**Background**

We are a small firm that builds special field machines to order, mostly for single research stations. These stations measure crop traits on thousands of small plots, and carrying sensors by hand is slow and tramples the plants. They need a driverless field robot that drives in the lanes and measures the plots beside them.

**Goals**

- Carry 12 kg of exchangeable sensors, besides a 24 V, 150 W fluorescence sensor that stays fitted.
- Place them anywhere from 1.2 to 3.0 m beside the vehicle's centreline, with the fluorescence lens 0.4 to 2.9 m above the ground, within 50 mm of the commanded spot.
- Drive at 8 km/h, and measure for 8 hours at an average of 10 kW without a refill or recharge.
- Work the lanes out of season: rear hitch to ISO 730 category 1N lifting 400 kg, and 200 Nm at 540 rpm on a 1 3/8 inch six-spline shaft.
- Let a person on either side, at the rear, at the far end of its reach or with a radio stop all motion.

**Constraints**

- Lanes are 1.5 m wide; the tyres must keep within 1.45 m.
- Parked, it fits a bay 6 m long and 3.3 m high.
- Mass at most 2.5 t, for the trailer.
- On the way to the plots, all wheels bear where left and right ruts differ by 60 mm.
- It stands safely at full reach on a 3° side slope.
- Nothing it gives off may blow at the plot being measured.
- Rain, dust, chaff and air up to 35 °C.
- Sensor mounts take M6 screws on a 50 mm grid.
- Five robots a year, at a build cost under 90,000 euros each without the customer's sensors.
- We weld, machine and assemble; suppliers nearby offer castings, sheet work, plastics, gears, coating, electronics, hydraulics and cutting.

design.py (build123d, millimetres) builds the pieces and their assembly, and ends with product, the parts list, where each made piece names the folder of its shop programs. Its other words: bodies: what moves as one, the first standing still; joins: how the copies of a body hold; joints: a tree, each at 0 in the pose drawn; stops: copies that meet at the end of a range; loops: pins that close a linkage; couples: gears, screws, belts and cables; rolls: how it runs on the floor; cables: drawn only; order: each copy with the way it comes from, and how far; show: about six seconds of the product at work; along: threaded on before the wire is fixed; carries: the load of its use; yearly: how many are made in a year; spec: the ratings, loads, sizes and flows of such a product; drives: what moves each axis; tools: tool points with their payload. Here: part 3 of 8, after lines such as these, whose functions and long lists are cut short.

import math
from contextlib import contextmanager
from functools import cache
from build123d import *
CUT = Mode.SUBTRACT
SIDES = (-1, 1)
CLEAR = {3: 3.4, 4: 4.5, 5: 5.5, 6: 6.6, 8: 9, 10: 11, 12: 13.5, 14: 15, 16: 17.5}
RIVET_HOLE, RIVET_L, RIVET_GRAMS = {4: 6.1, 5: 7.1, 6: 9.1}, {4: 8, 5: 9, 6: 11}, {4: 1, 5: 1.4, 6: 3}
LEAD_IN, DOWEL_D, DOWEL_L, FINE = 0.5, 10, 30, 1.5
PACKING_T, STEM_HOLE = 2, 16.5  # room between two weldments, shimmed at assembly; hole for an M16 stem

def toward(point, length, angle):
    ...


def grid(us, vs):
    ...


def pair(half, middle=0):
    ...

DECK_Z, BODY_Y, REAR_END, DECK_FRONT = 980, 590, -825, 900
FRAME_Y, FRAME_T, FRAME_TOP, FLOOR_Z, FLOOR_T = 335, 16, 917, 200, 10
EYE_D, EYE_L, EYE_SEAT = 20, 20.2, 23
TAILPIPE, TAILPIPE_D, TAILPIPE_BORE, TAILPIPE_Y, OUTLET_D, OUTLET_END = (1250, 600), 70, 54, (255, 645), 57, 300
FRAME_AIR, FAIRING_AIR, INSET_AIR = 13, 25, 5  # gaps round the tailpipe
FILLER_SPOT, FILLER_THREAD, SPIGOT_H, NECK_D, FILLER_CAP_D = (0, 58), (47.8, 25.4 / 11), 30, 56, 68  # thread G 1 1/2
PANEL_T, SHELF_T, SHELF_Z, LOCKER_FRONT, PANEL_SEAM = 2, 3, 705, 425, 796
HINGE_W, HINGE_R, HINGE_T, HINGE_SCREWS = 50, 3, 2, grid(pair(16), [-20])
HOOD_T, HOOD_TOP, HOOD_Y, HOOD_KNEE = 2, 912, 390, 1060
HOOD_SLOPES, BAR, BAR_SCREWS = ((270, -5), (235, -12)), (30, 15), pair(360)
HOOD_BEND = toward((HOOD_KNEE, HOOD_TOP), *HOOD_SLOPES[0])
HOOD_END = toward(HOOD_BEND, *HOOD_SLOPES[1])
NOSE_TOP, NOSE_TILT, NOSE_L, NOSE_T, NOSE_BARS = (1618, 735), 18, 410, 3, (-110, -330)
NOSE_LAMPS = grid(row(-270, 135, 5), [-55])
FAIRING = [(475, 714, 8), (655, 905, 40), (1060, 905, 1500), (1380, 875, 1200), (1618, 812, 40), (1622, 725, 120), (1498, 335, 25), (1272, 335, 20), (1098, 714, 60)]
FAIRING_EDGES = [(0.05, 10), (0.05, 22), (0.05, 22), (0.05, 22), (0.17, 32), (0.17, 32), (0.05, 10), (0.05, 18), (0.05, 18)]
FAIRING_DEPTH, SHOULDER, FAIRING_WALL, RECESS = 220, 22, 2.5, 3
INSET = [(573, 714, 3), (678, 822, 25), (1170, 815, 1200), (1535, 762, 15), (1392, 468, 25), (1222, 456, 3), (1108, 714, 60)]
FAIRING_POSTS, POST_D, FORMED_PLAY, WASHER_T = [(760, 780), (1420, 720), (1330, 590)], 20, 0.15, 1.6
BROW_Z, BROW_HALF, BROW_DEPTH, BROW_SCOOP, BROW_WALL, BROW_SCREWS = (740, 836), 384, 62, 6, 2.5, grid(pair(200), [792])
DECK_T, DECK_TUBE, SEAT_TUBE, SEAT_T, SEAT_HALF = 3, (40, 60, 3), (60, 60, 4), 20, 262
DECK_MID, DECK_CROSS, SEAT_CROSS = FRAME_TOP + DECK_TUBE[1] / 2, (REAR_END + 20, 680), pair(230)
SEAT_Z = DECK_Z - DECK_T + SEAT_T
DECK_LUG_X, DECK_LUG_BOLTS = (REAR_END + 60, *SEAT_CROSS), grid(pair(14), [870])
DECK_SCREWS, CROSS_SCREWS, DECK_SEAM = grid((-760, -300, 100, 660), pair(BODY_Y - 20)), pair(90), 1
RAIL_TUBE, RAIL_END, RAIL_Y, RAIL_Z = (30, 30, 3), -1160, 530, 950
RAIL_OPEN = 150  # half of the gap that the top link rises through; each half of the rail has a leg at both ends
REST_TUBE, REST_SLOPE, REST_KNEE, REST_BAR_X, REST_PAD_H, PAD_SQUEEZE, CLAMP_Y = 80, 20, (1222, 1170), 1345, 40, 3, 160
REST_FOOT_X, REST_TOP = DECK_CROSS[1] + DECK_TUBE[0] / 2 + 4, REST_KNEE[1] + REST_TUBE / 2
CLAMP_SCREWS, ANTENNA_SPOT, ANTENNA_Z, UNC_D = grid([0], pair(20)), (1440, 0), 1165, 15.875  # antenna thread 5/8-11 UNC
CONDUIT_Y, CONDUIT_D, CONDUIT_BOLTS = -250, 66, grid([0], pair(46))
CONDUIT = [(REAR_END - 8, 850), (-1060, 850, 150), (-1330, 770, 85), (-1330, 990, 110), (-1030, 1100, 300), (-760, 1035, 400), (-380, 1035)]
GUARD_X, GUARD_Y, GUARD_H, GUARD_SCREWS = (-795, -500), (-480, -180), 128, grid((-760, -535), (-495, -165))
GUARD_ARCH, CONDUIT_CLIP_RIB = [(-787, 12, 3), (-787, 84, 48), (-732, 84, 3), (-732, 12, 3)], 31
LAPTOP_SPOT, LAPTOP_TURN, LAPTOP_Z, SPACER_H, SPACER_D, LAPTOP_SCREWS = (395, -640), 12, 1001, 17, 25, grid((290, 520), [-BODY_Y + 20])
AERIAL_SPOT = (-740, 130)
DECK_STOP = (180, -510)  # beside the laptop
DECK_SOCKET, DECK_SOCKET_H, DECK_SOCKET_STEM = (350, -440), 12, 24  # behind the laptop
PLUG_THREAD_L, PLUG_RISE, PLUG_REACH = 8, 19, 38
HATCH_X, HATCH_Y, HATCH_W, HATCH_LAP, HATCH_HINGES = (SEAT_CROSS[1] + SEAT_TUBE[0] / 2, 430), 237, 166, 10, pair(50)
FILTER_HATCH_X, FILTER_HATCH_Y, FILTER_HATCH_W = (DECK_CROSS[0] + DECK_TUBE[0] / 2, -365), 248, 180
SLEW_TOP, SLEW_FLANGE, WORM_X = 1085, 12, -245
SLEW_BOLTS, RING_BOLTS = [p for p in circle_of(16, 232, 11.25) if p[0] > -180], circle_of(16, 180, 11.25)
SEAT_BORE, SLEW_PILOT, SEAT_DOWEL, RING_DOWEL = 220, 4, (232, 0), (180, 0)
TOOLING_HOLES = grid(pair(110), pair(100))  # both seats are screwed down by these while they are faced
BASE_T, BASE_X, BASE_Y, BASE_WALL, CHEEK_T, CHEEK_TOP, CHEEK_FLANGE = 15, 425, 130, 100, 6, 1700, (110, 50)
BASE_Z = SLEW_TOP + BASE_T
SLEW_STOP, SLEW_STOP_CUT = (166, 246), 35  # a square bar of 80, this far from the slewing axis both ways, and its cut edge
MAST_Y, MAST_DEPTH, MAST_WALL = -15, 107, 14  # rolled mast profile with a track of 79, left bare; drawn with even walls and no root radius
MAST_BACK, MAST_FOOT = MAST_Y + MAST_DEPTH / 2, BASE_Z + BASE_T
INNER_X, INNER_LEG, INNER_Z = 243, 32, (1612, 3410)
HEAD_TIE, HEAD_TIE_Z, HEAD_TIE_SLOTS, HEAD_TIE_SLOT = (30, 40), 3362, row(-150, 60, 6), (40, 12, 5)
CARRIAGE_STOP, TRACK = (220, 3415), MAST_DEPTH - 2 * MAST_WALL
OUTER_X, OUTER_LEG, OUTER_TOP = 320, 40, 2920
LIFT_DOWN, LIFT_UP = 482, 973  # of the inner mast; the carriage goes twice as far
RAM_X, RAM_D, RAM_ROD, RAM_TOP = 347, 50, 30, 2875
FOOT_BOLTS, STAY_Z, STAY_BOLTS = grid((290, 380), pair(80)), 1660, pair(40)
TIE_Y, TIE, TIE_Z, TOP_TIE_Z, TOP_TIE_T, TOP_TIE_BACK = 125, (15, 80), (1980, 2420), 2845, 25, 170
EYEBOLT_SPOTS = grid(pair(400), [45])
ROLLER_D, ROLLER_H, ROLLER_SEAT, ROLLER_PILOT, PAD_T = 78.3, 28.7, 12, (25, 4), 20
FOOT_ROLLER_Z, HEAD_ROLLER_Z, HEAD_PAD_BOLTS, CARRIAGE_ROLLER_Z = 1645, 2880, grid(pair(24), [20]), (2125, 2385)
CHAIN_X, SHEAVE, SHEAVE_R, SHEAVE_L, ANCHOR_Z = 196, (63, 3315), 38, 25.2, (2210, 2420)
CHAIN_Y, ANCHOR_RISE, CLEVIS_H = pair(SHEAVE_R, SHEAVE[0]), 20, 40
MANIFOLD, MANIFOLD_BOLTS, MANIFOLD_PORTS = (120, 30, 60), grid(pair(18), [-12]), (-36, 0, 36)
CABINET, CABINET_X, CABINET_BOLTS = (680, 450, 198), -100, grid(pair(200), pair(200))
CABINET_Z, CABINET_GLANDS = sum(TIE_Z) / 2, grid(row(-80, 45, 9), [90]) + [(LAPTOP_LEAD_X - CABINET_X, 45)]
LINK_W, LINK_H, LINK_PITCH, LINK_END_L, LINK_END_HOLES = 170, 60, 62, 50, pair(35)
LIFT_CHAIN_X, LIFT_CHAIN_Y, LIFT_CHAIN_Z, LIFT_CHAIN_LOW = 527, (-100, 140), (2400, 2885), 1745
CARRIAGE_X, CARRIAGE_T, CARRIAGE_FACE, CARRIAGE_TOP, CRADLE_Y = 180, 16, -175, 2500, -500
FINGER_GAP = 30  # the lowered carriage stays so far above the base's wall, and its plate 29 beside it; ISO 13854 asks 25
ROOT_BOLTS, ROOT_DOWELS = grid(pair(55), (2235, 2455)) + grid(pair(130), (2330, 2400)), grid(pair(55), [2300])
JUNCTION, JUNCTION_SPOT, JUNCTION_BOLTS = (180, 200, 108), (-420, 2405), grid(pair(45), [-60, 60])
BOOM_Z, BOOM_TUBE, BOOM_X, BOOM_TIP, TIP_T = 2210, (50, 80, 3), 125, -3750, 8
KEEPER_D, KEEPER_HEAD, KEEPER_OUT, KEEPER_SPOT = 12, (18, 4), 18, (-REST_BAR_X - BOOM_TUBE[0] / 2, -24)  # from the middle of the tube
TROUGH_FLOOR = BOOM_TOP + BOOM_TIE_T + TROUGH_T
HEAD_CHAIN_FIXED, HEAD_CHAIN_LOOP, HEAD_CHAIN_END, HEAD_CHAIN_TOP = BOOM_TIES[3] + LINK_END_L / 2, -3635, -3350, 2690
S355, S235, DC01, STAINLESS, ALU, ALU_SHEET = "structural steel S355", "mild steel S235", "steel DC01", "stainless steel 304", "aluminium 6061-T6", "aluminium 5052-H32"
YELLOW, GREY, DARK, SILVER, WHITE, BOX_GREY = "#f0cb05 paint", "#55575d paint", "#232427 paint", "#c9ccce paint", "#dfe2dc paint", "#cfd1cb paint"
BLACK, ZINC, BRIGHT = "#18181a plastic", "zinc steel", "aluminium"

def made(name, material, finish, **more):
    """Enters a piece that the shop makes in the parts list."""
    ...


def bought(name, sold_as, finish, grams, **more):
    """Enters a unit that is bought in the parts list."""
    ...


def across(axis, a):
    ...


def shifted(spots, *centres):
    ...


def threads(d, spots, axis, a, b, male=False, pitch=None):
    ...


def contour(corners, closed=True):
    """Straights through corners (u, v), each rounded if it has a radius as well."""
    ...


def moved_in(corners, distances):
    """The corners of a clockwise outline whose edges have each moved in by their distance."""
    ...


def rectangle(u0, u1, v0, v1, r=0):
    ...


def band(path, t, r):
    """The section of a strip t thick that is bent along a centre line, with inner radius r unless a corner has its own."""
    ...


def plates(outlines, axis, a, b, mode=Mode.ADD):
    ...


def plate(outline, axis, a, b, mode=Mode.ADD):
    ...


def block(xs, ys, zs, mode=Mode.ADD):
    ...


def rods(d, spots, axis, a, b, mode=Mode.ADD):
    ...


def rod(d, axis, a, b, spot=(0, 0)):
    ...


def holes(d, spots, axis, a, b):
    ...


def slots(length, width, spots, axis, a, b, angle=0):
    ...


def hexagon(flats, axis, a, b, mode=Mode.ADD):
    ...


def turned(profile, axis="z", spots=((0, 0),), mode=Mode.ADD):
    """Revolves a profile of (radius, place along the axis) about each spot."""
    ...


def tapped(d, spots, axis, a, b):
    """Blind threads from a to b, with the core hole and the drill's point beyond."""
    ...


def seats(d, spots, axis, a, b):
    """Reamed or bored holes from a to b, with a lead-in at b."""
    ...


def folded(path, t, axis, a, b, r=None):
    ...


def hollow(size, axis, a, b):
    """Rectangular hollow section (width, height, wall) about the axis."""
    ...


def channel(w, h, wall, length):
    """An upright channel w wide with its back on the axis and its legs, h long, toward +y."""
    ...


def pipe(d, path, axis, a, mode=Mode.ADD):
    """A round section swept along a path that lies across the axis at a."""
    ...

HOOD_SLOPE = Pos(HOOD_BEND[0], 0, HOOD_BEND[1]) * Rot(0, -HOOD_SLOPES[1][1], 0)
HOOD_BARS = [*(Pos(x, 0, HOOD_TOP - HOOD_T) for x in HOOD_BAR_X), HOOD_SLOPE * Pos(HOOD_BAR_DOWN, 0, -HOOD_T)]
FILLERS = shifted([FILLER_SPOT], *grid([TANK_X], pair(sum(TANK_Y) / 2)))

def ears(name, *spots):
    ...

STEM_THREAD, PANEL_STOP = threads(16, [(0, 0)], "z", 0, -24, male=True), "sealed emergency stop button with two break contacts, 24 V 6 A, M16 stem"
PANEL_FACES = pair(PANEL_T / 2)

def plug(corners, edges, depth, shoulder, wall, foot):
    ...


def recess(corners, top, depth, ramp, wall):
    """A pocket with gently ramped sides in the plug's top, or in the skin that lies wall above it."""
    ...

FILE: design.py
@cache
def fairing_form(wall=0, foot=0):
    """The right fairing as a solid, seen from outside: x forward, y up, z outward."""
    pocket = [(x, y, max(corner[2], 8)) for (x, y, _), corner in zip(moved_in(INSET, (-2, -2, -2, -2, -2, -45, -45)), INSET)]
    with BuildPart() as p:
        plug(FAIRING, FAIRING_EDGES, FAIRING_DEPTH, SHOULDER, wall, foot)
        recess(pocket, FAIRING_DEPTH, RECESS, 14, wall)
    return p.part


@made("Right fairing", "ABS", YELLOW)
def make_right_fairing():
    with BuildPart() as p:
        add(fairing_form(FAIRING_WALL))
        add(fairing_form(), mode=CUT)
        holes(CLEAR[6], FAIRING_POSTS, "z", FAIRING_DEPTH - 2 * RECESS, FAIRING_DEPTH + FAIRING_WALL)
    return p.part


@made("Left fairing", "ABS", YELLOW)
def make_left_fairing():
    with BuildPart() as p:
        add(mirror(make_right_fairing(), Plane.YZ, mode=Mode.PRIVATE))
        holes(TAILPIPE_D + 2 * FAIRING_AIR, [(-TAILPIPE[0], TAILPIPE[1])], "z", FAIRING_DEPTH - 2 * RECESS, FAIRING_DEPTH + FAIRING_WALL)
    return p.part


@made("Fairing inset", ALU_SHEET, GREY)
def make_fairing_inset():
    with BuildPart() as p:
        plate(INSET, "y", *PANEL_FACES)
        holes(CLEAR[6], FAIRING_POSTS, "y", *PANEL_FACES)
    return p.part


@made("Exhaust inset", ALU_SHEET, GREY)
def make_exhaust_inset():
    """The left one; it shields the fairing round the tailpipe"""
    with BuildPart() as p:
        add(make_fairing_inset())
        holes(TAILPIPE_D + 2 * INSET_AIR, [TAILPIPE], "y", *PANEL_FACES)
    return p.part


BROW_X = HOOD_END[0]


@made("Hood top", ALU_SHEET, SILVER)
def make_hood_top():
    """Slopes down to the nose in two easy bends, with slanted vents over the cooler."""
    path = [(LOCKER_FRONT + 10, HOOD_TOP), (HOOD_KNEE, HOOD_TOP), HOOD_BEND, HOOD_END, (BROW_X, BROW_Z[0])]
    middle = [(x, z) for x, z, _ in moved_in(path, [HOOD_T / 2] * len(path))]
    path = [(path[0][0], HOOD_TOP - HOOD_T / 2), (*middle[1], 400), (*middle[2], 400), (*middle[3], 4), (BROW_X - HOOD_T / 2, BROW_Z[0])]
    knee = Pos(HOOD_KNEE, 0, HOOD_TOP) * Rot(0, -HOOD_SLOPES[0][1], 0)
    with BuildPart() as p:
        folded(path, HOOD_T, "y", *pair(HOOD_Y - 3))
        for place, xs in ((Pos(0, 0, HOOD_TOP), (780, 850, 920)), (knee, (65, 135, 205)), (HOOD_SLOPE, (70, 140))):
            with BuildSketch(Plane(place)) as vents:
                for s in SIDES:
                    with Locations(*grid(xs, (s * 95, s * 255))):
                        SlotOverall(135, 32, rotation=90 + 15 * s)
            extrude(vents.sketch, amount=-HOOD_T, mode=CUT)
        for place in HOOD_BARS:
            with BuildSketch(Plane(place)) as screws:
                with Locations(*grid([0], BAR_SCREWS)):
                    Circle(CLEAR[6] / 2)
            extrude(screws.sketch, amount=HOOD_T, mode=CUT)
        holes(CLEAR[5], BROW_SCREWS, "x", BROW_X - HOOD_T, BROW_X)
    return p.part


@cache
def brow_form(wall=0, foot=0):
    """The rounded nose of the hood as a solid, seen from the front: x to the left, y up, z forward."""
    outline, edges = rectangle(*pair(BROW_HALF), *BROW_Z, 12), [(0.1, 22), (0.15, 26), (0.1, 22), (0.05, 11)]
    with BuildPart() as p:
        plug(outline, edges, BROW_DEPTH, 22, wall, foot)
        recess([(-250, BROW_Z[0] + 38, 10), (-300, BROW_Z[1] + 30, 10), (300, BROW_Z[1] + 30, 10), (250, BROW_Z[0] + 38, 10)], BROW_DEPTH, BROW_SCOOP, 10, wall)
    return p.part


@made("Brow", "ABS", SILVER)
def make_brow():
    with BuildPart() as p:
        add(brow_form(BROW_WALL))
        add(brow_form(), mode=CUT)
        holes(CLEAR[5], BROW_SCREWS, "z", BROW_DEPTH - 10, BROW_DEPTH + BROW_WALL)
    return p.part


BROW_SPACER, BROW_SPACER_D = BROW_DEPTH - BROW_SCOOP + FORMED_PLAY, 12


@made("Brow spacer", ALU, BRIGHT)
def make_brow_spacer():
    with BuildPart() as p:
        rod(BROW_SPACER_D, "z", 0, BROW_SPACER)
        holes(CLEAR[5], [(0, 0)], "z", 0, BROW_SPACER)
    return p.part


@made("Nose plate", S235, "#5c5850 paint")
def make_nose_plate():
    with BuildPart() as p:
        plate(rectangle(*pair(HOOD_Y - 3), -NOSE_L, 0, 10), "x", -NOSE_T, 0)
        holes(CLEAR[6], grid(BAR_SCREWS, NOSE_BARS), "x", -NOSE_T, 0)
        holes(STEM_HOLE, NOSE_LAMPS, "x", -NOSE_T, 0)
    return p.part


@bought("Nose sensor", "ultrasonic obstacle sensor 24 V 1 W, M16 stem", "#8a7a5c paint", 90, threads=STEM_THREAD)
def make_nose_sensor():
    with BuildPart() as p:
        turned([(0, -24), (8, -24), (8, 0), (22, 0), (20, 14), (15, 14), (14, 8), (0, 8)])
    return p.part


# ---- Deck
DECK_INSIDE, DECK_END = BODY_Y - DECK_TUBE[0], DECK_CROSS[1] + DECK_TUBE[0] / 2
RAIL_SCREW_X, COVER_SCREWS = sorted({x for x, _ in DECK_SCREWS + LAPTOP_SCREWS}), DECK_SCREWS + grid(DECK_CROSS, CROSS_SCREWS)


@made("Deck rail", S235, GREY)
def make_deck_rail():
    with BuildPart() as p:
        hollow(DECK_TUBE, "x", REAR_END, DECK_END)
        holes(RIVET_HOLE[6], grid(RAIL_SCREW_X, [0]), "z", 0, DECK_TUBE[1] / 2)
    return p.part


@made("Deck horn", S235, GREY)
def make_deck_horn():
    """Carries the right rail on over the hood."""
    with BuildPart() as p:
        hollow(DECK_TUBE, "x", DECK_END, DECK_FRONT)
    return p.part


@made("Horn cap", S235, GREY)
def make_horn_cap():
    """Closes the horn's end; the seam fills the step round it."""
    width, height, wall = DECK_TUBE
    with BuildPart() as p:
        plate(rectangle(*pair((width - wall) / 2), *pair((height - wall) / 2), 1.5 * wall), "x", 0, wall)
    return p.part


@made("Deck cross tube", S235, GREY)
def make_deck_cross_tube():
    """The rear one takes the filter hatch's hinges; in the front one, which is turned round, their holes vent the weldment."""
    with BuildPart() as p:
        hollow(DECK_TUBE, "y", *pair(DECK_INSIDE))
        holes(RIVET_HOLE[6], grid([0], CROSS_SCREWS), "z", 0, DECK_TUBE[1] / 2)
        hinges = grid([FILTER_HATCH_Y + y for y in HATCH_HINGES], [DECK_Z + PANEL_T - DECK_MID])
        holes(RIVET_HOLE[4], shifted(HINGE_SCREWS, *hinges), "x", 0, DECK_TUBE[0] / 2)
    return p.part


@made("Seat tube", S355, GREY)
def make_seat_tube():
    with BuildPart() as p:
        hollow(SEAT_TUBE, "y", *pair(DECK_INSIDE))
        hinges = grid([middle + y for middle in pair(HATCH_Y) for y in HATCH_HINGES], [DECK_Z + PANEL_T - DECK_MID])
        holes(RIVET_HOLE[4], shifted(HINGE_SCREWS, *hinges), "x", 0, SEAT_TUBE[0] / 2)
    return p.part


@made("Slew seat", S355, GREY)
def make_slew_seat():
    """Faced and bored after welding, and left bare under the drive."""
    with BuildPart() as p:
        plate(rectangle(*pair(SEAT_HALF - 10), *pair(SEAT_HALF), 20), "z", -SEAT_T, 0)
        seats(SEAT_BORE, [(0, 0)], "z", -SEAT_T, 0)
        seats(DOWEL_D, [SEAT_DOWEL], "z", -SEAT_T, 0)
        holes(16, SLEW_BOLTS, "z", -SEAT_T, 0)
        holes(CLEAR[6], TOOLING_HOLES, "z", -SEAT_T, 0)
    return p.part


@made("Slew stop", S355, GREY)
def make_slew_stop():
    """Stands on the seat's corner and meets the mast's base plate beyond both ends of the slew; its cut edge clears the drive's flange."""
    (near, far), cut = SLEW_STOP, SLEW_STOP_CUT
    with BuildPart() as p:
        plate([(far, -far), (far, -near), (near + cut, -near), (near, -near - cut), (near, -far)], "z", 0, BASE_Z - SEAT_Z)
    return p.part


@made("Deck lug", S355, GREY)
def make_deck_lug():
    """Hangs from a cross tube, clear of the frame's side."""
    with BuildPart() as p:
        plate([(-45, FRAME_TOP), (45, FRAME_TOP), (45, 845, 10), (-45, 845, 10)], "y", *pair(FLOOR_T / 2))
        holes(CLEAR[12], DECK_LUG_BOLTS, "y", *pair(FLOOR_T / 2))
    return p.part


@made("Deck shim", STAINLESS, "stainless steel")
def make_deck_shim():
    """Picked from 1, 2 and 3 thick to fill the gap behind a lug"""
    with BuildPart() as p:
        plate(rectangle(*pair(45), 845, FRAME_TOP - 5, 10), "y", *pair(PACKING_T / 2))
        holes(CLEAR[12], DECK_LUG_BOLTS, "y", *pair(PACKING_T / 2))
    return p.part


def deck_cover(s):
    """Each half slides out sideways from under the mast."""
    front, notch, seam, seat = DECK_END - 6, REST_TUBE / 2 + 14, DECK_SEAM / 2, SEAT_HALF + 10
    (inner, outer), (back, ahead) = pair(HATCH_W / 2, HATCH_Y), HATCH_X
    hatch = [(SEAT_HALF, inner), (ahead, inner, 8), (ahead, outer, 8), (back - 2, outer), (back - 2, seat)]
    outline = [(REAR_END, seam), (REAR_END, BODY_Y), (front, BODY_Y), (front, notch), (580, notch, 8), (580, seam), (SEAT_HALF, seam), *hatch, (-SEAT_HALF, seat, 25), (-SEAT_HALF, seam)]
    plate([(x, s * y, *rest) for x, y, *rest in outline], "z", -DECK_T, 0)
    holes(CLEAR[6], [(x, y) for x, y in COVER_SCREWS + LAPTOP_SCREWS if s * y > 0], "z", -DECK_T, 0)
    holes(FILLER_CAP_D + 4, [FILLERS[s > 0]], "z", -DECK_T, 0)


@made("Right deck cover", S235, "#8d8f92 paint")
def make_right_deck_cover():
    with BuildPart() as p:
        deck_cover(-1)
        holes(RIVET_HOLE[4], GUARD_SCREWS, "z", -DECK_T, 0)
        holes(STEM_HOLE, [DECK_STOP, DECK_SOCKET], "z", -DECK_T, 0)
    return p.part


@made("Left deck cover", S235, "#8d8f92 paint")
def make_left_deck_cover():
    with BuildPart() as p:
        deck_cover(1)
        holes(STEM_HOLE, [AERIAL_SPOT], "z", -DECK_T, 0)
        (back, ahead), (inner, outer) = FILTER_HATCH_X, pair(FILTER_HATCH_W / 2, FILTER_HATCH_Y)
        plate([(back - 2, inner), (ahead, inner, 8), (ahead, outer, 8), (back - 2, outer)], "z", -DECK_T, 0, CUT)
    return p.part


def hatch_sheet(span, width):
    back, ahead = span
    with BuildPart() as p:
        plate(rectangle(back + 2 * HINGE_R + 0.5, ahead + HATCH_LAP, *pair(width / 2 + HATCH_LAP), 6), "z", 0, PANEL_T)
        holes(25, [(ahead - 25, 0)], "z", 0, PANEL_T)
    return p.part


@made("Deck hatch", DC01, "#8d8f92 paint")
def make_deck_hatch():
    """Over the engine's dipstick, oil filler and filters on the right, and over the coolant's cap on the left"""
    return hatch_sheet(HATCH_X, HATCH_W)


@made("Filter hatch", DC01, "#8d8f92 paint")
def make_filter_hatch():
    """Over the air filter and both hydraulic filters"""
    return hatch_sheet(FILTER_HATCH_X, FILTER_HATCH_W)


@made("Rear rail side", STAINLESS, "stainless steel")
def make_rear_rail_side():
    """Even alone, one leg bears 1000 N at its end with 137 MPa."""
    with BuildPart() as p:
        hollow(RAIL_TUBE, "x", RAIL_END, REAR_END)
    return p.part


@made("Rear rail", STAINLESS, "stainless steel")
def make_rear_rail():
    with BuildPart() as p:
        hollow(RAIL_TUBE, "y", RAIL_OPEN + RAIL_TUBE[0], RAIL_Y - RAIL_TUBE[0] / 2)
    return p.part


REST_L = (REST_KNEE[0] - REST_FOOT_X) / math.cos(math.radians(REST_SLOPE))
REST_SECTION, REST_NECK_L = (REST_TUBE, REST_TUBE, 4), REST_BAR_X - BOOM_TUBE[0] / 2 - REST_KNEE[0]
REST_FOOT_Z = toward(REST_KNEE, -REST_L, REST_SLOPE)[1]


def mitred(length, start, end):
    """A length of the rest's tube along x, its ends leaning by these angles."""
    reach = REST_TUBE / 2
    with BuildPart() as p:
        hollow(REST_SECTION, "x", -reach, length + reach)
        plate([(x + z * math.tan(math.radians(a)), z) for x, a, z in ((0, start, -reach - 1), (0, start, reach + 1), (length, end, reach + 1), (length, end, -reach - 1))], "y", *pair(reach + 1), Mode.INTERSECT)
    return p.part


@made("Rest arm", S235, GREY)
def make_rest_arm():
    return mitred(REST_L, REST_SLOPE, REST_SLOPE / 2)


@made("Rest neck", S235, GREY)
def make_rest_neck():
    return mitred(REST_NECK_L, -REST_SLOPE / 2, 0)


@made("Rest foot", S235, GREY)
def make_rest_foot():
    with BuildPart() as p:
        block((-4, 0), pair(REST_TUBE / 2), (FRAME_TOP + 6, REST_FOOT_Z + 43))
    return p.part


@made("Rest gusset", S235, GREY)
def make_rest_gusset():
    top = DECK_Z - DECK_T
    with BuildPart() as p:
        plate([(590, top), (590, top + 6), (790, top + 72), (790, top + 10), (REST_FOOT_X, top)], "y", *pair(3))
    return p.part


@made("Rest bar", S235, GREY)
def make_rest_bar():
    with BuildPart() as p:
        hollow(BOOM_TUBE, "y", *pair(185))
        holes(RIVET_HOLE[6], grid([0], pair(BOOM_X)), "z", 0, BOOM_TUBE[1] / 2)
        holes(RIVET_HOLE[6], shifted(CLAMP_SCREWS, *grid(pair(CLAMP_Y), [0])), "x", 0, BOOM_TUBE[0] / 2)
    return p.part


@made("Antenna bracket", S235, GREY)
def make_antenna_bracket():
    root = REST_BAR_X + BOOM_TUBE[0] / 2 - ANTENNA_SPOT[0]
    with BuildPart() as p:
        plate([(root, -35), (root, 35), (35, 35, 30), (35, -35, 30)], "z", -4, 0)
        holes(STEM_HOLE, [(0, 0)], "z", -4, 0)
    return p.part


@bought("Rest pad", "rubber buffer 50 x 40 with M6 stud", "black rubber", 110, threads=threads(6, [(0, 0)], "z", 0, -12, male=True))
def make_rest_pad():
    """The parked boom lands on it 4 before the lift cylinders bottom."""
    with BuildPart() as p:
        turned([(0, -12), (3, -12), (3, 0), (25, 0), (25, REST_PAD_H, 4), (0, REST_PAD_H)])
    return p.part


TOGGLE = "hook toggle clamp 3 kN with adjustable J-hook, safety catch and grip"
HANDLE, HANDLE_ANGLE, HANDLE_THROW, HOOK_SWING, HOOK_WIRE = (38, 20), -70, 90, (-100, 11), 8
HOOK_PIN = toward(HANDLE, 45, HANDLE_ANGLE)
HOOK_SEAT = (0, REST_TUBE / 2 + REST_PAD_H + BOOM_TUBE[1] / 2 + KEEPER_SPOT[1] - PAD_SQUEEZE)  # the middle of the keeper, drawn down
HOOK_R, HOOK_REACH = (KEEPER_D + HOOK_WIRE) / 2, math.dist(HOOK_PIN, HOOK_SEAT)
HOOK_ANGLE = math.degrees(math.atan2(HOOK_SEAT[1] - HOOK_PIN[1], HOOK_SEAT[0] - HOOK_PIN[0]) - math.asin(HOOK_R / HOOK_REACH))
HOOK_L, HOOK_OPEN = math.sqrt(HOOK_REACH**2 - HOOK_R**2) + HOOK_R, -60


@bought("Toggle clamp", TOGGLE, ZINC, 260, material=S235)
def make_toggle_clamp():
    """With the lever raised the hook is laid over the parked boom's keeper. Pressed down as drawn, it has drawn the hook 28, squeezes the pads by 3 and lies 7 degrees past centre."""
    stops = [toward(toward(HANDLE, 22, HANDLE_ANGLE + throw), 11, HANDLE_ANGLE + throw + s * 90) for s, throw in zip(SIDES, (0, HANDLE_THROW))]
    with BuildPart() as p:
        block((0, 4), pair(24), pair(36))
        for s in SIDES:
            plate([(4, -30), (4, 36), (62, 48, 8), (66, 14, 12), (44, -16, 12)], "y", s * 9.1, s * 13)
            rods(6, stops, "y", s * 5, s * 9.1)
        holes(10.06, [HANDLE], "y", *pair(13))
        holes(CLEAR[6], CLAMP_SCREWS, "x", 0, 4)
    return p.part


@bought("Clamp lever", TOGGLE, ZINC, 190, material=S235)
def make_clamp_lever():
    gap = HOOK_WIRE / 2 + 0.2
    stops = [toward(toward(HOOK_PIN, 12, HOOK_ANGLE + swing), HOOK_WIRE / 2 + 2, HOOK_ANGLE + swing + s * 90) for s, swing in zip(SIDES, HOOK_SWING)]
    with BuildPart() as p:
        for s in SIDES:
            rod(33, "y", s * gap, s * 9, HOOK_PIN)
            plate(band([toward(HANDLE, -8, HANDLE_ANGLE), toward(HANDLE, 120, HANDLE_ANGLE)], 16, 0), "y", s * gap, s * 9)
            rod(10, "y", s * 9, s * 13, HANDLE)
        plate(band([toward(HANDLE, 60, HANDLE_ANGLE), toward(HANDLE, 120, HANDLE_ANGLE)], 16, 0), "y", *pair(gap))
        rod(6, "y", *pair(gap), HOOK_PIN)
        rods(4, stops, "y", *pair(gap))
    return p.part


@bought("Clamp hook", TOGGLE, ZINC, 70, material="steel C45")
def make_clamp_hook():
    """It wraps half of the keeper, so that the pull runs from pin to pin and needs no friction."""
    knee = toward(HOOK_PIN, HOOK_L, HOOK_ANGLE)
    over = toward(knee, 2 * HOOK_R, HOOK_ANGLE + 90)
    with BuildPart() as p:
        pipe(HOOK_WIRE, [toward(HOOK_PIN, 5, HOOK_ANGLE), (*knee, HOOK_R), (*over, HOOK_R), toward(over, HOOK_R + 8, HOOK_ANGLE + 180)], "y", 0)
        rod(16, "y", *pair(HOOK_WIRE / 2 + 0.1), HOOK_PIN)
        holes(6.06, [HOOK_PIN], "y", *pair(HOOK_WIRE))
    return p.part


@bought("Clamp catch", TOGGLE, "#d8323c plastic", 6)
def make_clamp_catch():
    """The trigger of the safety catch; its pawl inside the lever is left out"""
    root = toward(toward(HANDLE, 100, HANDLE_ANGLE), 8, HANDLE_ANGLE + 90)
    with BuildPart() as p:
        plate(band([root, toward(root, 24, HANDLE_ANGLE + 90)], 7, 0), "y", *pair(6))
    return p.part


@bought("Clamp grip", TOGGLE, "#e0626e plastic", 30)
def make_clamp_grip():
    with BuildPart() as p:
        turned([(0, 0), (12, 0), (16, 72, 10), (0, 72)])
    return p.part


@bought("RTK antenna", "RTK satellite antenna with sealing foot, 5/8-11 UNC", "#eeeeea plastic", 300, threads=threads(UNC_D, [(0, 0)], "z", 0, 18, pitch=25.4 / 11))
def make_rtk_antenna():
    with BuildPart() as p:
        turned([(UNC_D / 2, 0), (22, 0), (24, 12), (48, 14), (48, 32, 10), (15, 45, 40), (0, 45), (0, 18), (UNC_D / 2, 18)])
    return p.part


@bought("Antenna bolt", "hexagon bolt 5/8-11 UNC x 3/4, stainless", "stainless steel", 60, material=STAINLESS, threads=threads(UNC_D, [(0, 0)], "z", 0, -19, male=True, pitch=25.4 / 11))
def make_antenna_bolt():
    with BuildPart() as p:
        rod(UNC_D, "z", -19, 0)
        hexagon(23.8, "z", 0, 10)
    return p.part


@bought("Whip aerial", "whip aerial 433 MHz with M16 foot", "stainless steel", 90, threads=threads(16, [(0, 0)], "z", 0, -20, male=True))
def make_whip_aerial():
    with BuildPart() as p:
        turned([(0, -20), (8, -20), (8, 0), (15, 0), (12, 35), (2.5, 55), (2.5, 335), (7, 340), (7, 352, 5), (0, 352)])
    return p.part


CONDUIT_SOLD = "corrugated conduit NW 56 with flange and joining clamp"


def conduit_ribs():
    line = across("y", 0) * contour(CONDUIT, closed=False)
    ribs = int(line.length / 30)
    return [Plane(line @ (k / ribs), x_dir=(0, 1, 0), z_dir=line % (k / ribs)).location for k in range(1, ribs)]


@bought("Conduit", CONDUIT_SOLD, BLACK, 1300, material="PA6")
def make_conduit():
    """Brings hoses and cables from the frame's back over the deck to the mast's foot."""
    with BuildPart() as p:
        pipe(CONDUIT_D - 8, CONDUIT, "y", 0)
        with Locations(*conduit_ribs()):
            Cylinder(CONDUIT_D / 2, 14)
        plate(rectangle(*pair(38), *pair(56, CONDUIT[0][1]), 18), "x", CONDUIT[0][0], REAR_END)
        pipe(CONDUIT_D - 14, [(REAR_END, CONDUIT[0][1]), *CONDUIT[1:]], "y", 0, CUT)
        holes(CLEAR[6], shifted(CONDUIT_BOLTS, (0, CONDUIT[0][1])), "x", CONDUIT[0][0], REAR_END)
    return p.part


@bought("Conduit clamp", CONDUIT_SOLD, ZINC, 90, material=S235)
def make_conduit_clamp():
    """Its ears and screw stand on the conduit's crest."""
    r = CONDUIT_D / 2
    with BuildPart() as p:
        rod(CONDUIT_D + 6, "z", *pair(14))
        block(pair(6), (r, r + 22), pair(14))
        rod(12, "x", *pair(12), (r + 13, 0))
        holes(CONDUIT_D, [(0, 0)], "z", *pair(14))
    return p.part


@made("Conduit guard", ALU_SHEET, BRIGHT)
def make_conduit_guard():
    t, (near, far) = 2, GUARD_Y
    with BuildPart() as p:
        folded([(near - 26, t / 2), (near, t / 2), (near, GUARD_H), (far, GUARD_H), (far, t / 2), (far + 26, t / 2)], t, "x", *GUARD_X)
        plate(GUARD_ARCH, "y", *pair(t, near), CUT)
        holes(CLEAR[4], GUARD_SCREWS, "z", 0, t)
    return p.part


LAPTOP_PLACE = Pos(*LAPTOP_SPOT, LAPTOP_Z) * Rot(0, 0, LAPTOP_TURN)
LAPTOP, LAPTOP_TRAY_T = (350, 235, 20), LAPTOP_Z - DECK_Z - SPACER_H


@made("Laptop tray", ALU_SHEET, "#77756e paint")
def make_laptop_tray():
    """Reaches out over the deck's edge; the origin lies under the laptop's hinge."""
    t, side = LAPTOP_TRAY_T, LAPTOP[0] / 2 + 5
    spots = [tuple((LAPTOP_PLACE.inverse() * Pos(*spot, LAPTOP_Z)).position)[:2] for spot in LAPTOP_SCREWS]
    with BuildPart() as p:
        folded([(115, -t / 2), (-LAPTOP[1] - 5, -t / 2), (-LAPTOP[1] - 5, 15)], t, "x", *pair(side))
        holes(CLEAR[6], spots, "z", -t, 0)
    return p.part


@made("Tray spacer", ALU, BRIGHT)
def make_tray_spacer():
    with BuildPart() as p:
        rod(SPACER_D, "z", 0, SPACER_H)
        holes(CLEAR[6], [(0, 0)], "z", 0, SPACER_H)
    return p.part


LAPTOP_SOLD, SCREEN_LEAN = "14 inch field laptop 19 V 65 W", 12
SCREEN_PLACE = Pos(0, -8, LAPTOP[2]) * Rot(-SCREEN_LEAN, 0, 0)


@bought("Laptop", LAPTOP_SOLD, "#b4b4b2 plastic", 2100)
def make_laptop():
    with BuildPart() as p:
        plate(rectangle(*pair(LAPTOP[0] / 2), -LAPTOP[1], 0, 10), "z", 0, LAPTOP[2])
        block(pair(145), (-140, -30), (LAPTOP[2] - 2, LAPTOP[2]), CUT)
        with BuildSketch(Plane(SCREEN_PLACE * Rot(90, 0, 0))) as lid:
            with Locations((0, 106)):
                RectangleRounded(LAPTOP[0], 220, 10)
        extrude(lid.sketch, amount=-7)
    return p.part


@bought("Laptop screen", LAPTOP_SOLD, "#626366 plastic", 250)
def make_laptop_screen():
    with BuildPart() as p:
        plate(rectangle(*pair(LAPTOP[0] / 2 - 10), 22, 206, 3), "y", -1.5, 0)
    return p.part


SOCKET_THREADS = threads(16, [(0, 0)], "z", 0, -DECK_SOCKET_STEM, True, FINE) + threads(12, [(0, 0)], "z", DECK_SOCKET_H, 2, pitch=1)


@bought("Deck socket", "Ethernet bulkhead coupler M12, X-coded, IP67, M16 x 1.5 stem with sealing ring", "chrome", 35, threads=SOCKET_THREADS)
def make_deck_socket():
    """The laptop's keyed socket, to IEC 61076-2-109"""
    with BuildPart() as p:
        rod(16, "z", -DECK_SOCKET_STEM, DECK_SOCKET_H)
        hexagon(22, "z", 0, 4)
        seats(12, [(0, 0)], "z", 2, DECK_SOCKET_H)
    return p.part


@bought("Laptop plug", "angled Ethernet plug M12, X-coded, IP67, on a patch lead to RJ45", BLACK, 25, threads=threads(12, [(0, 0)], "z", 0, -PLUG_THREAD_L, True, 1))
def make_laptop_plug():
    """Lies low, so that the lowered carriage slews over it"""
    with BuildPart() as p:
        turned([(0, -PLUG_THREAD_L), (6 - LEAD_IN, -PLUG_THREAD_L), (6, LEAD_IN - PLUG_THREAD_L), (6, 0), (7.5, 0), (7.5, PLUG_RISE + 8), (0, PLUG_RISE + 8)])
        rod(12, "x", 0, PLUG_REACH, (0, PLUG_RISE))
    return p.part


# ---- Slewing drive and mast base
SLEW = "enclosed worm slewing drive 62:1, four-point ball ring 420, orbital motor 50 cm3, absolute encoder and end switches"
SLEW_H = SLEW_TOP - SEAT_Z


def slew_pilot(z, way):
    r, end = SEAT_BORE / 2 - 0.04, z + way * SLEW_PILOT
    turned([(100, z), (r, z), (r, end - way), (r - 1, end), (100, end)])


@bought("Slew housing", SLEW, "#38403a paint", 38000, material="ductile iron")
def make_slew_housing():
    with BuildPart() as p:
        turned([(100, 0), (250, 0), (250, SLEW_FLANGE), (216, SLEW_FLANGE), (214, SLEW_H - 8), (200.1, SLEW_H - 8), (200.1, 60.1), (207.1, 60.1), (207.1, 39.9), (200.1, 39.9), (200.1, 24.9), (100, 24.9)])
        turned([(0, -185), (22, -185), (26, -172), (36, -172), (36, 150), (41, 150), (41, 165), (34, 165), (34, 300), (0, 300)], "y", [(WORM_X, 42)])
        block((WORM_X, -209), pair(120), (SLEW_FLANGE, 70))
        holes(CLEAR[16], SLEW_BOLTS, "z", 0, SLEW_FLANGE)
        holes(DOWEL_D + 0.05, [SEAT_DOWEL], "z", 0, SLEW_FLANGE)
        slew_pilot(0, -1)
    return p.part


@bought("Slew ring", SLEW, "blackened steel", 24000, material="alloy steel 42CrMo4", threads=threads(16, RING_BOLTS, "z", SLEW_H, SLEW_H - 30))
def make_slew_ring():
    with BuildPart() as p:
        turned([(155, 25), (200, 25), (200, 40), (207, 40), (207, 60), (200, 60), (200, SLEW_H), (100, SLEW_H), (100, SLEW_H - 8), (155, SLEW_H - 8)])
        slew_pilot(SLEW_H, 1)
        holes(DOWEL_D + 0.05, [RING_DOWEL], "z", SLEW_H - 20, SLEW_H)
        holes(16, RING_BOLTS, "z", SLEW_H - 30, SLEW_H)
    return p.part


FOOT_SPOTS = [(s * x, MAST_Y + y) for s in SIDES for x, y in FOOT_BOLTS]


@made("Base plate", S355, GREY)
def make_base_plate():
    """Faced and bored from below after welding, and left bare over the ring."""
    with BuildPart() as p:
        plate(rectangle(*pair(BASE_X + 6), *pair(BASE_Y + 6), 10), "z", -BASE_T, 0)
        rod(412, "z", -BASE_T, 0)
        seats(SEAT_BORE, [(0, 0)], "z", 0, -BASE_T)
        seats(DOWEL_D, [RING_DOWEL], "z", -BASE_T, 0)
        holes(CLEAR[16], RING_BOLTS, "z", -BASE_T, 0)
        holes(CLEAR[6], TOOLING_HOLES, "z", -BASE_T, 0)
        holes(12, FOOT_SPOTS, "z", -BASE_T, 0)
        holes(26, grid(pair(RAM_X), [MAST_Y]), "z", -BASE_T, 0)
    return p.part


@made("Base wall", S355, GREY)
def make_base_wall():
    with BuildPart() as p:
        block(pair(BASE_X - CHEEK_FLANGE[0]), pair(CHEEK_T / 2), (0, BASE_WALL))
    return p.part


@made("Base cheek", S235, GREY)
def make_base_cheek():
    """A tapered channel that braces the mast."""
    web, side, height = BASE_X - CHEEK_T / 2, BASE_Y - CHEEK_T / 2, CHEEK_TOP - BASE_Z
    foot, head = (BASE_X - flange for flange in CHEEK_FLANGE)
    with BuildPart() as p:
        folded([(foot, -side), (web, -side), (web, side), (foot, side)], CHEEK_T, "z", 0, height, 8)
        plate([(foot, BASE_WALL), (head, height), (foot, height)], "y", *pair(BASE_Y), CUT)
        holes(CLEAR[12], grid(STAY_BOLTS, [STAY_Z - BASE_Z]), "x", BASE_X - CHEEK_T, BASE_X)
    return p.part


# ---- Outer mast
def ram_notch(y):
    """Room for a lift cylinder, open toward the upright."""
    r = RAM_D / 2 + 0.5
    return [(OUTER_X, y + r), (RAM_X + r, y + r, r), (RAM_X + r, y - r, r), (OUTER_X, y - r)]


@made("Outer upright", S355, GREY)
def make_outer_upright():
    with BuildPart() as p:
        channel(MAST_DEPTH, OUTER_LEG, MAST_WALL, OUTER_TOP - MAST_FOOT)
        holes(CLEAR[12], shifted(HEAD_PAD_BOLTS, (0, HEAD_ROLLER_Z - MAST_FOOT)), "y", 0, MAST_WALL)
    return p.part


@made("Mast foot", S355, GREY)
def make_mast_foot():
    with BuildPart() as p:
        plate(rectangle(266, 404, *pair(102), 8), "z", 0, BASE_T)
        holes(CLEAR[12], FOOT_BOLTS + [(RAM_X, 0)], "z", 0, BASE_T)
    return p.part


@made("Mast brace", S355, GREY)
def make_mast_brace():
    """Reaches round the cylinder to the cheek."""
    face, t = BASE_X - CHEEK_T - PACKING_T, pair(TOP_TIE_T / 2)
    with BuildPart() as p:
        plate([(OUTER_X, MAST_BACK + 20), (face, MAST_BACK + 20), (face, -70), (OUTER_X, -70), *ram_notch(MAST_Y)[::-1]], "z", *t)
        tapped(12, grid(STAY_BOLTS, [0]), "x", face, face - 22)
    return p.part


@made("Brace shim", STAINLESS, "stainless steel")
def make_brace_shim():
    """Picked from 1, 2 and 3 thick once the mast stands plumb"""
    with BuildPart() as p:
        block((-PACKING_T, 0), pair(58), (-TOP_TIE_T / 2, 25))
        holes(CLEAR[12], grid(STAY_BOLTS, [0]), "x", -PACKING_T, 0)
    return p.part

@made("Top tie", S355, GREY)
def make_top_tie():
    front, inner = MAST_Y - MAST_DEPTH / 2, OUTER_X - 30
    half = [(440, TOP_TIE_BACK, 30), (440, front, 60), (OUTER_X, front), *ram_notch(MAST_Y)[::-1], (OUTER_X, MAST_BACK), (inner, MAST_BACK), (inner, TIE_Y, 30)]
    with BuildPart() as p:
        plate(half + [(-x, *rest) for x, *rest in half[::-1]], "z", 0, TOP_TIE_T)
        holes(16, EYEBOLT_SPOTS, "z", 0, TOP_TIE_T)
    return p.part


@made("Tie stand", S355, GREY)
def make_tie_stand():
    with BuildPart() as p:
        block(pair(TIE[0] / 2), (MAST_BACK, TIE_Y), pair(TIE[1] / 2 - 10))
    return p.part


CABINET_SPOTS = shifted(CABINET_BOLTS, (0, CABINET_Z))


def back_tie(z):
    block(pair(OUTER_X + 20), (TIE_Y, TIE_Y + TIE[0]), pair(TIE[1] / 2))
    holes(8, [(x, up - z) for x, up in CABINET_SPOTS if abs(up - z) < TIE[1]], "y", TIE_Y, TIE_Y + TIE[0])


@made("Upper tie", S355, GREY)
def make_upper_tie():
    with BuildPart() as p:
        back_tie(TIE_Z[1])
    return p.part


@made("Lower tie", S355, GREY)
def make_lower_tie():
    with BuildPart() as p:
        back_tie(TIE_Z[0])
        holes(8, MANIFOLD_BOLTS, "y", TIE_Y, TIE_Y + TIE[0])
        holes(4, shifted(ears("Wire encoder"), (0, -TIE_Z[0])), "y", TIE_Y, TIE_Y + TIE[0])
    return p.part


@made("Anchor lug", S355, GREY)
def make_anchor_lug():
    """Holds a chain's fixed end; the origin lies on the anchor."""
    with BuildPart() as p:
        plate([(-22, TIE_Y - CHAIN_Y[1]), (22, TIE_Y - CHAIN_Y[1]), (22, -18, 10), (-22, -18, 10)], "z", 0, PAD_T)
        holes(CLEAR[10], [(0, 0)], "z", 0, PAD_T)
    return p.part


@made("Chain hanger", S235, GREY)
def make_chain_hanger():
    with BuildPart() as p:
        block((300, LIFT_CHAIN_X + LINK_W / 2), (TOP_TIE_BACK, TOP_TIE_BACK + 10), (LIFT_CHAIN_Z[1] - LINK_END_L, LIFT_CHAIN_Z[1]))
        holes(6, shifted(LIFT_CHAIN_ENDS[1], (LIFT_CHAIN_X, 0)), "y", TOP_TIE_BACK, TOP_TIE_BACK + 10)
    return p.part


@bought("Eyebolt", "lifting eyebolt M16, grade 8", "#e39a9a paint", 300, material="alloy steel 42CrMo4", threads=threads(16, [(0, 0)], "z", 0, -24, male=True))
def make_eyebolt():
    with BuildPart() as p:
        turned([(0, -24), (8, -24), (8, 0), (18, 0), (15, 14), (0, 14)])
        with Locations(Pos(0, 0, 36) * Rot(90, 0, 0)):
            Torus(25, 7)
    return p.part


RAM = f"single-acting lift cylinder, guided plunger {RAM_ROD} x {LIFT_DOWN + LIFT_UP}, 180 bar, with burst valve and rod wiper"
RAM_BARREL, RAM_REACH, RAM_PISTON, RAM_PORT, PORT_FACE = RAM_TOP - MAST_FOOT, INNER_Z[1] - MAST_FOOT, 120, 30, 22


@bought("Lift barrel", RAM, DARK, 10500, material=S355, threads=threads(12, [(0, 0)], "z", 0, 24) + threads(16, [(0, RAM_PORT)], "y", PORT_FACE, 7, pitch=FINE))
def make_lift_barrel():
    gland = 40 + LIFT_DOWN + LIFT_UP + RAM_PISTON
    with BuildPart() as p:
        turned([(6, 0), (RAM_D / 2, 0), (RAM_D / 2, RAM_BARREL), (RAM_ROD / 2 + 0.05, RAM_BARREL), (RAM_ROD / 2 + 0.05, gland), (20, gland), (20, 40), (0, 40), (0, 24), (6, 24)])
        block(pair(RAM_D / 2), (PORT_FACE, RAM_D / 2), pair(15, RAM_PORT), CUT)
        holes(16, [(0, RAM_PORT)], "y", 7, PORT_FACE)
        holes(4, [(0, 10)], "z", RAM_PORT, 40)
    return p.part


@bought("Lift rod", RAM, "chrome", 9800, material="steel C45", threads=threads(12, [(0, 0)], "z", RAM_REACH, RAM_REACH - 24))
def make_lift_rod():
    foot = 40 + LIFT_DOWN
    with BuildPart() as p:
        turned([(0, foot), (19.95, foot), (19.95, foot + RAM_PISTON), (RAM_ROD / 2, foot + RAM_PISTON), (RAM_ROD / 2, RAM_REACH), (6, RAM_REACH), (6, RAM_REACH - 24), (0, RAM_REACH - 24)])
    return p.part


GALLERY_Z, PORT_DEPTH, SPOT_FACE, UNION_FACE_D, PLUG_FACE_D = 12, 16, 1, 27, 20  # ports to ISO 9974-1


@made("Manifold", S355, ZINC)
def make_manifold():
    """Splits the oil between the cylinders: three ports from below meet one gallery"""
    length, depth, height = MANIFOLD
    with BuildPart() as p:
        block(pair(length / 2), pair(depth / 2), pair(height / 2))
        turned([(0, -length / 2 + 7.85), (5.25, -length / 2 + 11), (0, -length / 2 + 11)], "x", [(0, GALLERY_Z)], CUT)
        holes(12 - FINE, [(0, GALLERY_Z)], "x", -length / 2 + 11, length / 2)
        holes(12, [(0, GALLERY_Z)], "x", length / 2 - PORT_DEPTH, length / 2)
        turned([(0, -height / 2), (8, -height / 2), (8, PORT_DEPTH - height / 2), (7.25, PORT_DEPTH - height / 2), (7.25, GALLERY_Z - 2), (0, GALLERY_Z + 2.35)], "z", grid(MANIFOLD_PORTS, [0]), CUT)
        holes(CLEAR[8], MANIFOLD_BOLTS, "y", *pair(depth / 2))
        holes(UNION_FACE_D, grid(MANIFOLD_PORTS, [0]), "z", -height / 2, SPOT_FACE - height / 2)
        holes(PLUG_FACE_D, [(0, GALLERY_Z)], "x", length / 2 - SPOT_FACE, length / 2)
    return p.part


@bought("Gallery plug", "screw plug M12 x 1.5 with sealing ring", ZINC, 15, threads=threads(12, [(0, 0)], "z", 0, -9, True, FINE))
def make_gallery_plug():
    with BuildPart() as p:
        turned([(0, -9), (6, -9), (6, 0), (9, 0), (9, 4), (0, 4)])
        hexagon(6, "z", -1, 4, CUT)
    return p.part


@bought("Hose union", "straight hose union M16 x 1.5 with sealing ring", ZINC, 60, threads=threads(16, [(0, 0)], "z", 0, -12, True, FINE))
def make_hose_union():
    with BuildPart() as p:
        rod(16, "z", -12, 30)
        hexagon(22, "z", 0, 10)
        holes(9, [(0, 0)], "z", -12, 30)
    return p.part


# ---- Inner mast: each upright is two channels back to back
INNER_L, INNER_OUT = INNER_Z[1] - INNER_Z[0], INNER_X + INNER_LEG


@made("Inner channel", S355, GREY)
def make_inner_channel():
    with BuildPart() as p:
        channel(MAST_DEPTH, INNER_LEG, MAST_WALL, INNER_L)
    return p.part


@made("Carriage channel", S355, GREY)
def make_carriage_channel():
    x, z = CARRIAGE_STOP
    with BuildPart() as p:
        channel(MAST_DEPTH, INNER_LEG, MAST_WALL, INNER_L + PAD_T)
        holes(CLEAR[10], [(INNER_X - x, z - INNER_Z[0])], "x", *pair(MAST_DEPTH / 2))
    return p.part


@made("Carriage stop", S355, ZINC)
def make_carriage_stop():
    """Bars the track 10 above the upper roller at full lift; the chains are set to that gap."""
    half = TRACK / 2 - 0.05
    with BuildPart() as p:
        rod(16, "y", -half, half)
        for s in SIDES:
            tapped(10, [(0, 0)], "y", s * half, s * (half - 20))
    return p.part


@made("Inner foot tie", S355, GREY)
def make_inner_foot_tie():
    with BuildPart() as p:
        block(pair(INNER_OUT - 10), (0, TIE[0]), (0, TIE[1] - 5))
    return p.part


@made("Inner head tie", S355, GREY)
def make_inner_head_tie():
    """Lies close over the sheaves, so that a slack chain can't leave them."""
    (width, height), (length, wide, deep) = HEAD_TIE, HEAD_TIE_SLOT
    with BuildPart() as p:
        block(pair(INNER_OUT - 10), pair(width / 2), (0, height))
        slots(length, wide, grid(HEAD_TIE_SLOTS, [0]), "z", 0, deep)
    return p.part


@made("Crosshead", S355, GREY)
def make_crosshead():
    """Lies on the inner upright and takes the cylinder's rod."""
    with BuildPart() as p:
        plate([(INNER_X, -48), (INNER_X, 85), (RAM_X + 28, 85, 30), (RAM_X + 28, -30, 25), (INNER_OUT + 10, -48)], "z", 0, PAD_T)
        holes(CLEAR[12], [(RAM_X, 0)], "z", 0, PAD_T)
    return p.part


SHEAVE_FACE = CHAIN_X + SHEAVE_L / 2


@made("Sheave bracket", S355, GREY)
def make_sheave_bracket():
    back = MAST_BACK - SHEAVE[0]
    with BuildPart() as p:
        plate([(back, HEAD_TIE_Z - SHEAVE[1]), (back + HEAD_TIE[0], HEAD_TIE_Z - SHEAVE[1]), (28, 10, 20), (28, -45, 20), (back, -45)], "x", *pair(PAD_T / 2))
        holes(16, [(0, 0)], "x", *pair(PAD_T / 2))
    return p.part


@bought("Sheave", "leaf chain roller 86 x 25 for LH 0834 with sealed needle bearing", "#5a4c3c paint", 520, material="case-hardening steel 16MnCr5")
def make_sheave():
    """It has 19.8 between its flanges for a chain of 17.4 over the pins."""
    a, b, tread = 0.2, SHEAVE_L - 0.2, SHEAVE_R - 6
    with BuildPart() as p:
        turned([(EYE_D / 2, a), (43, a), (43, a + 2), (tread, a + 2.5), (tread, b - 2.5), (43, b - 2), (43, b), (EYE_D / 2, b)])
    return p.part


@bought("Chain anchor", "anchor bolt M10 for leaf chain LH 0834", ZINC, 130, material="alloy steel 42CrMo4", threads=threads(10, [(0, 0)], "z", ANCHOR_RISE, -PAD_T - 24, male=True))
def make_chain_anchor():
    """A nut on each side of the lug sets the chain's length, 10 either way."""
    top = ANCHOR_RISE + CLEVIS_H
    with BuildPart() as p:
        rod(10, "z", -PAD_T - 24, ANCHOR_RISE)
        plate([(-9, ANCHOR_RISE), (9, ANCHOR_RISE), (9, top, 8), (-9, top, 8)], "x", *pair(9))
    return p.part


@bought("Mast roller", "combined mast roller for a track of 79, with adjustable side roller and hollow stub with pilot, sealed", "steel", 950, material="bearing steel 100Cr6")
def make_mast_roller():
    r, pilot, depth = ROLLER_D / 2, ROLLER_PILOT[0] / 2 - 0.02, ROLLER_PILOT[1] - 0.5
    with BuildPart() as p:
        turned([(8.5, -depth), (pilot - LEAD_IN, -depth), (pilot, LEAD_IN - depth), (pilot, 0), (20, 0), (20, ROLLER_SEAT), (r - 1, ROLLER_SEAT), (r, ROLLER_SEAT + 1), (r, ROLLER_H - 1), (r - 1, ROLLER_H), (13, ROLLER_H), (13, ROLLER_SEAT), (8.5, ROLLER_SEAT)])
    return p.part


def roller_seat():
    holes(16, [(0, 0)], "z", -PAD_T, 0)
    seats(ROLLER_PILOT[0], [(0, 0)], "z", -ROLLER_PILOT[1], 0)


@made("Roller pad", S355, GREY)
def make_roller_pad():
    with BuildPart() as p:
        plate(rectangle(*pair(28), *pair(28), 6), "z", -PAD_T, 0)
        roller_seat()
    return p.part


@made("Head pad", S355, ZINC)
def make_head_pad():
    """Milled to fit between the upright's flanges, which take the roller's load."""
    with BuildPart() as p:
        block(pair(TRACK / 2 - 0.05), pair(36), (-PAD_T, 0))
        roller_seat()
        holes(12, HEAD_PAD_BOLTS, "z", -PAD_T, 0)
    return p.part


# ---- Carriage
CARRIAGE_BACK, CRADLE, CRADLE_TOP = CARRIAGE_FACE + CARRIAGE_T, DECK_TUBE, BOOM_Z - 6
LANDING_X = -215


@made("Carriage side", S355, DARK)
def make_carriage_side():
    low, ledge = CARRIAGE_ROLLER_Z[0] - 38, BASE_Z + BASE_WALL + 2 * LIFT_DOWN + FINGER_GAP
    with BuildPart() as p:
        plate([(CARRIAGE_BACK, ledge), (-90, ledge, 15), (-60, low, 10), (34, low, 10), (34, CARRIAGE_ROLLER_Z[1] + 38, 10), (CARRIAGE_BACK, CARRIAGE_TOP - 10)], "x", *pair(CARRIAGE_T / 2))
    return p.part


@made("Carriage plate", S355, DARK)
def make_carriage_plate():
    t = (CARRIAGE_FACE, CARRIAGE_BACK)
    with BuildPart() as p:
        block(pair(CARRIAGE_X), t, (2130, CARRIAGE_TOP))
        holes(CLEAR[16], ROOT_BOLTS, "y", *t)
        seats(DOWEL_D, ROOT_DOWELS, "y", *t[::-1])
        slots(150, 70, [(0, 2380)], "y", *t)
    return p.part


@made("Carriage anchor lug", S355, DARK)
def make_carriage_anchor_lug():
    root = CARRIAGE_X - CHAIN_X
    with BuildPart() as p:
        plate([(root, -30), (root, 12), (13, 12, 8), (13, -14, 8)], "z", 0, PAD_T)
        holes(CLEAR[10], [(0, 0)], "z", 0, PAD_T)
    return p.part


@made("Cradle arm", S355, DARK)
def make_cradle_arm():
    end = CRADLE_Y + CRADLE[0] / 2
    with BuildPart() as p:
        plate([(CARRIAGE_FACE, 2132), (CARRIAGE_FACE, CRADLE_TOP - 6), (end, CRADLE_TOP - 6), (end, CRADLE_TOP - 54)], "x", *pair(CARRIAGE_T / 2))
    return p.part


@made("Cradle tube", S235, DARK)
def make_cradle_tube():
    with BuildPart() as p:
        hollow(CRADLE, "x", -265, 300)
        holes(RIVET_HOLE[6], [(LANDING_X, 0)], "z", -CRADLE[1] / 2, 0)
    return p.part


@bought("Landing foot", "swivel foot 60 x 90 with M6 stud", "#4b4a44 paint", 160, threads=threads(6, [(0, 0)], "z", 0, -12, male=True))
def make_landing_foot():
    with BuildPart() as p:
        turned([(0, -12), (3, -12), (3, 0), (16, 0), (16, 22), (10, 22), (10, 76), (30, 80), (30, 90), (0, 90)])
    return p.part


BOX_POST_T = 6


@made("Box post", S235, DARK)
def make_box_post():
    y, z = JUNCTION_SPOT
    with BuildPart() as p:
        plate([(y - 55, CRADLE_TOP - 45), (y - 55, CRADLE_TOP + 30), (y - 78, z - 80), (y - 78, z + 80, 10), (y + 78, z + 80, 10), (y + 78, CRADLE_TOP - 45)], "x", 0, BOX_POST_T)
        holes(4, ears("Terminal rail", JUNCTION_SPOT), "x", 0, BOX_POST_T)
        holes(6, shifted(JUNCTION_BOLTS, JUNCTION_SPOT), "x", 0, BOX_POST_T)
    return p.part


@made("Chain arm", S235, DARK)
def make_chain_arm():
    t = (CHAIN_ARM_Y, LIFT_END_Y)
    with BuildPart() as p:
        block((CARRIAGE_X, LIFT_CHAIN_X + LINK_W / 2), t, (LIFT_CHAIN_Z[0] - LINK_END_L, LIFT_CHAIN_Z[0]))
        holes(CLEAR[6], shifted(LIFT_CHAIN_ENDS[0], (LIFT_CHAIN_X, 0)), "y", *t)
    return p.part


# ---- Energy chains, in the plane (y, z): side links with an inner and an outer bar at every pitch.
# Each is a fixed and a moving part whose links don't roll
LINK_END_T, LINK_SIDE = 8, 10


def energy_chain(path, width, closed_ends, turn=-1):
    """A closed end link has a plate on its outer side; turn is -1 for a bow that runs clockwise."""
    line, half = contour(path, closed=False), LINK_H / 2
    count = round(line.length / LINK_PITCH)

    def on_link(along, corners):
        here, way = line @ (along / line.length), line % (along / line.length)
        return [tuple(here + way * u + Vector(way.Y, -way.X) * (turn * v))[:2] for u, v in corners]

    joints = [k * line.length / count for k in range(1, count)]
    for s in SIDES:
        plate(band([corner[:2] + tuple(r - half for r in corner[2:]) for corner in path], LINK_H, 0), "x", s * (width / 2 - LINK_SIDE), s * width / 2)
    plates([on_link(at, [(-3, half + 1), (3, half + 1), (0, half - 14)]) for at in joints], "x", *pair(width / 2), CUT)
    bars = [on_link(at + line.length / count / 2, rectangle(-11, 11, v * (half - 9), v * (half - 4))) for at in joints[:-1] for v in SIDES]
    ends = [on_link(end * line.length, rectangle(0, (1 - 2 * end) * LINK_END_L, half - LINK_END_T, half)) for end in closed_ends]
    plates(bars + ends, "x", *pair(width / 2 - LINK_SIDE))


LIFT_CHAIN = "open energy chain 170 x 60, R120, 36 links, end brackets with threaded inserts"
LIFT_CHAIN_R = (LIFT_CHAIN_Y[1] - LIFT_CHAIN_Y[0]) / 2
LIFT_CHAIN_FACES = pair(LIFT_CHAIN_R + LINK_H / 2, sum(LIFT_CHAIN_Y) / 2)
LIFT_CHAIN_ENDS = [grid(LINK_END_HOLES, [z - LINK_END_L / 2]) for z in LIFT_CHAIN_Z]


@bought("Lift energy chain", LIFT_CHAIN, BLACK, 5200, material="PA6-GF30")
def make_lift_energy_chain():
    (front, back), low = LIFT_CHAIN_Y, LIFT_CHAIN_LOW - LIFT_CHAIN_R
    with BuildPart() as p:
        energy_chain([(front, LIFT_CHAIN_Z[0]), (front, low, LIFT_CHAIN_R), (back, low, LIFT_CHAIN_R), (back, LIFT_CHAIN_Z[1])], LINK_W, [1], 1)
        holes(CLEAR[6], LIFT_CHAIN_ENDS[1], "y", LIFT_CHAIN_FACES[1] - LINK_END_T, LIFT_CHAIN_FACES[1])
    return p.part


LIFT_END_Y = LIFT_CHAIN_FACES[0] - 2 - LINK_END_T
CHAIN_ARM_Y = LIFT_END_Y - 10


@bought("Lift chain end", LIFT_CHAIN, BLACK, 180, material="PA6-GF30", threads=threads(6, LIFT_CHAIN_ENDS[0], "y", LIFT_END_Y, LIFT_END_Y + LINK_END_T))
def make_lift_chain_end():
    side, top = LINK_W / 2 + 0.5, LIFT_CHAIN_Z[0]
    with BuildPart() as p:
        block(pair(side + 4), (LIFT_END_Y, LIFT_CHAIN_Y[0] + LINK_H / 2), (top - LINK_END_L, top))
        block(pair(side), (LIFT_END_Y + LINK_END_T, LIFT_CHAIN_Y[0] + LINK_H / 2), (top - LINK_END_L, top), CUT)
        holes(6, LIFT_CHAIN_ENDS[0], "y", LIFT_END_Y, LIFT_END_Y + LINK_END_T)
    return p.part


HEAD_CHAIN = "open energy chain 170 x 60, R165, 37 links with end brackets"
HEAD_CHAIN_Z = (TROUGH_FLOOR + LINK_H / 2, HEAD_CHAIN_TOP - LINK_H / 2)
HEAD_CHAIN_ENDS = [grid(LINK_END_HOLES, [y - LINK_END_L / 2]) for y in (HEAD_CHAIN_FIXED, HEAD_CHAIN_END)]
RUN_W = LINK_W - 2 * LINK_SIDE - 1
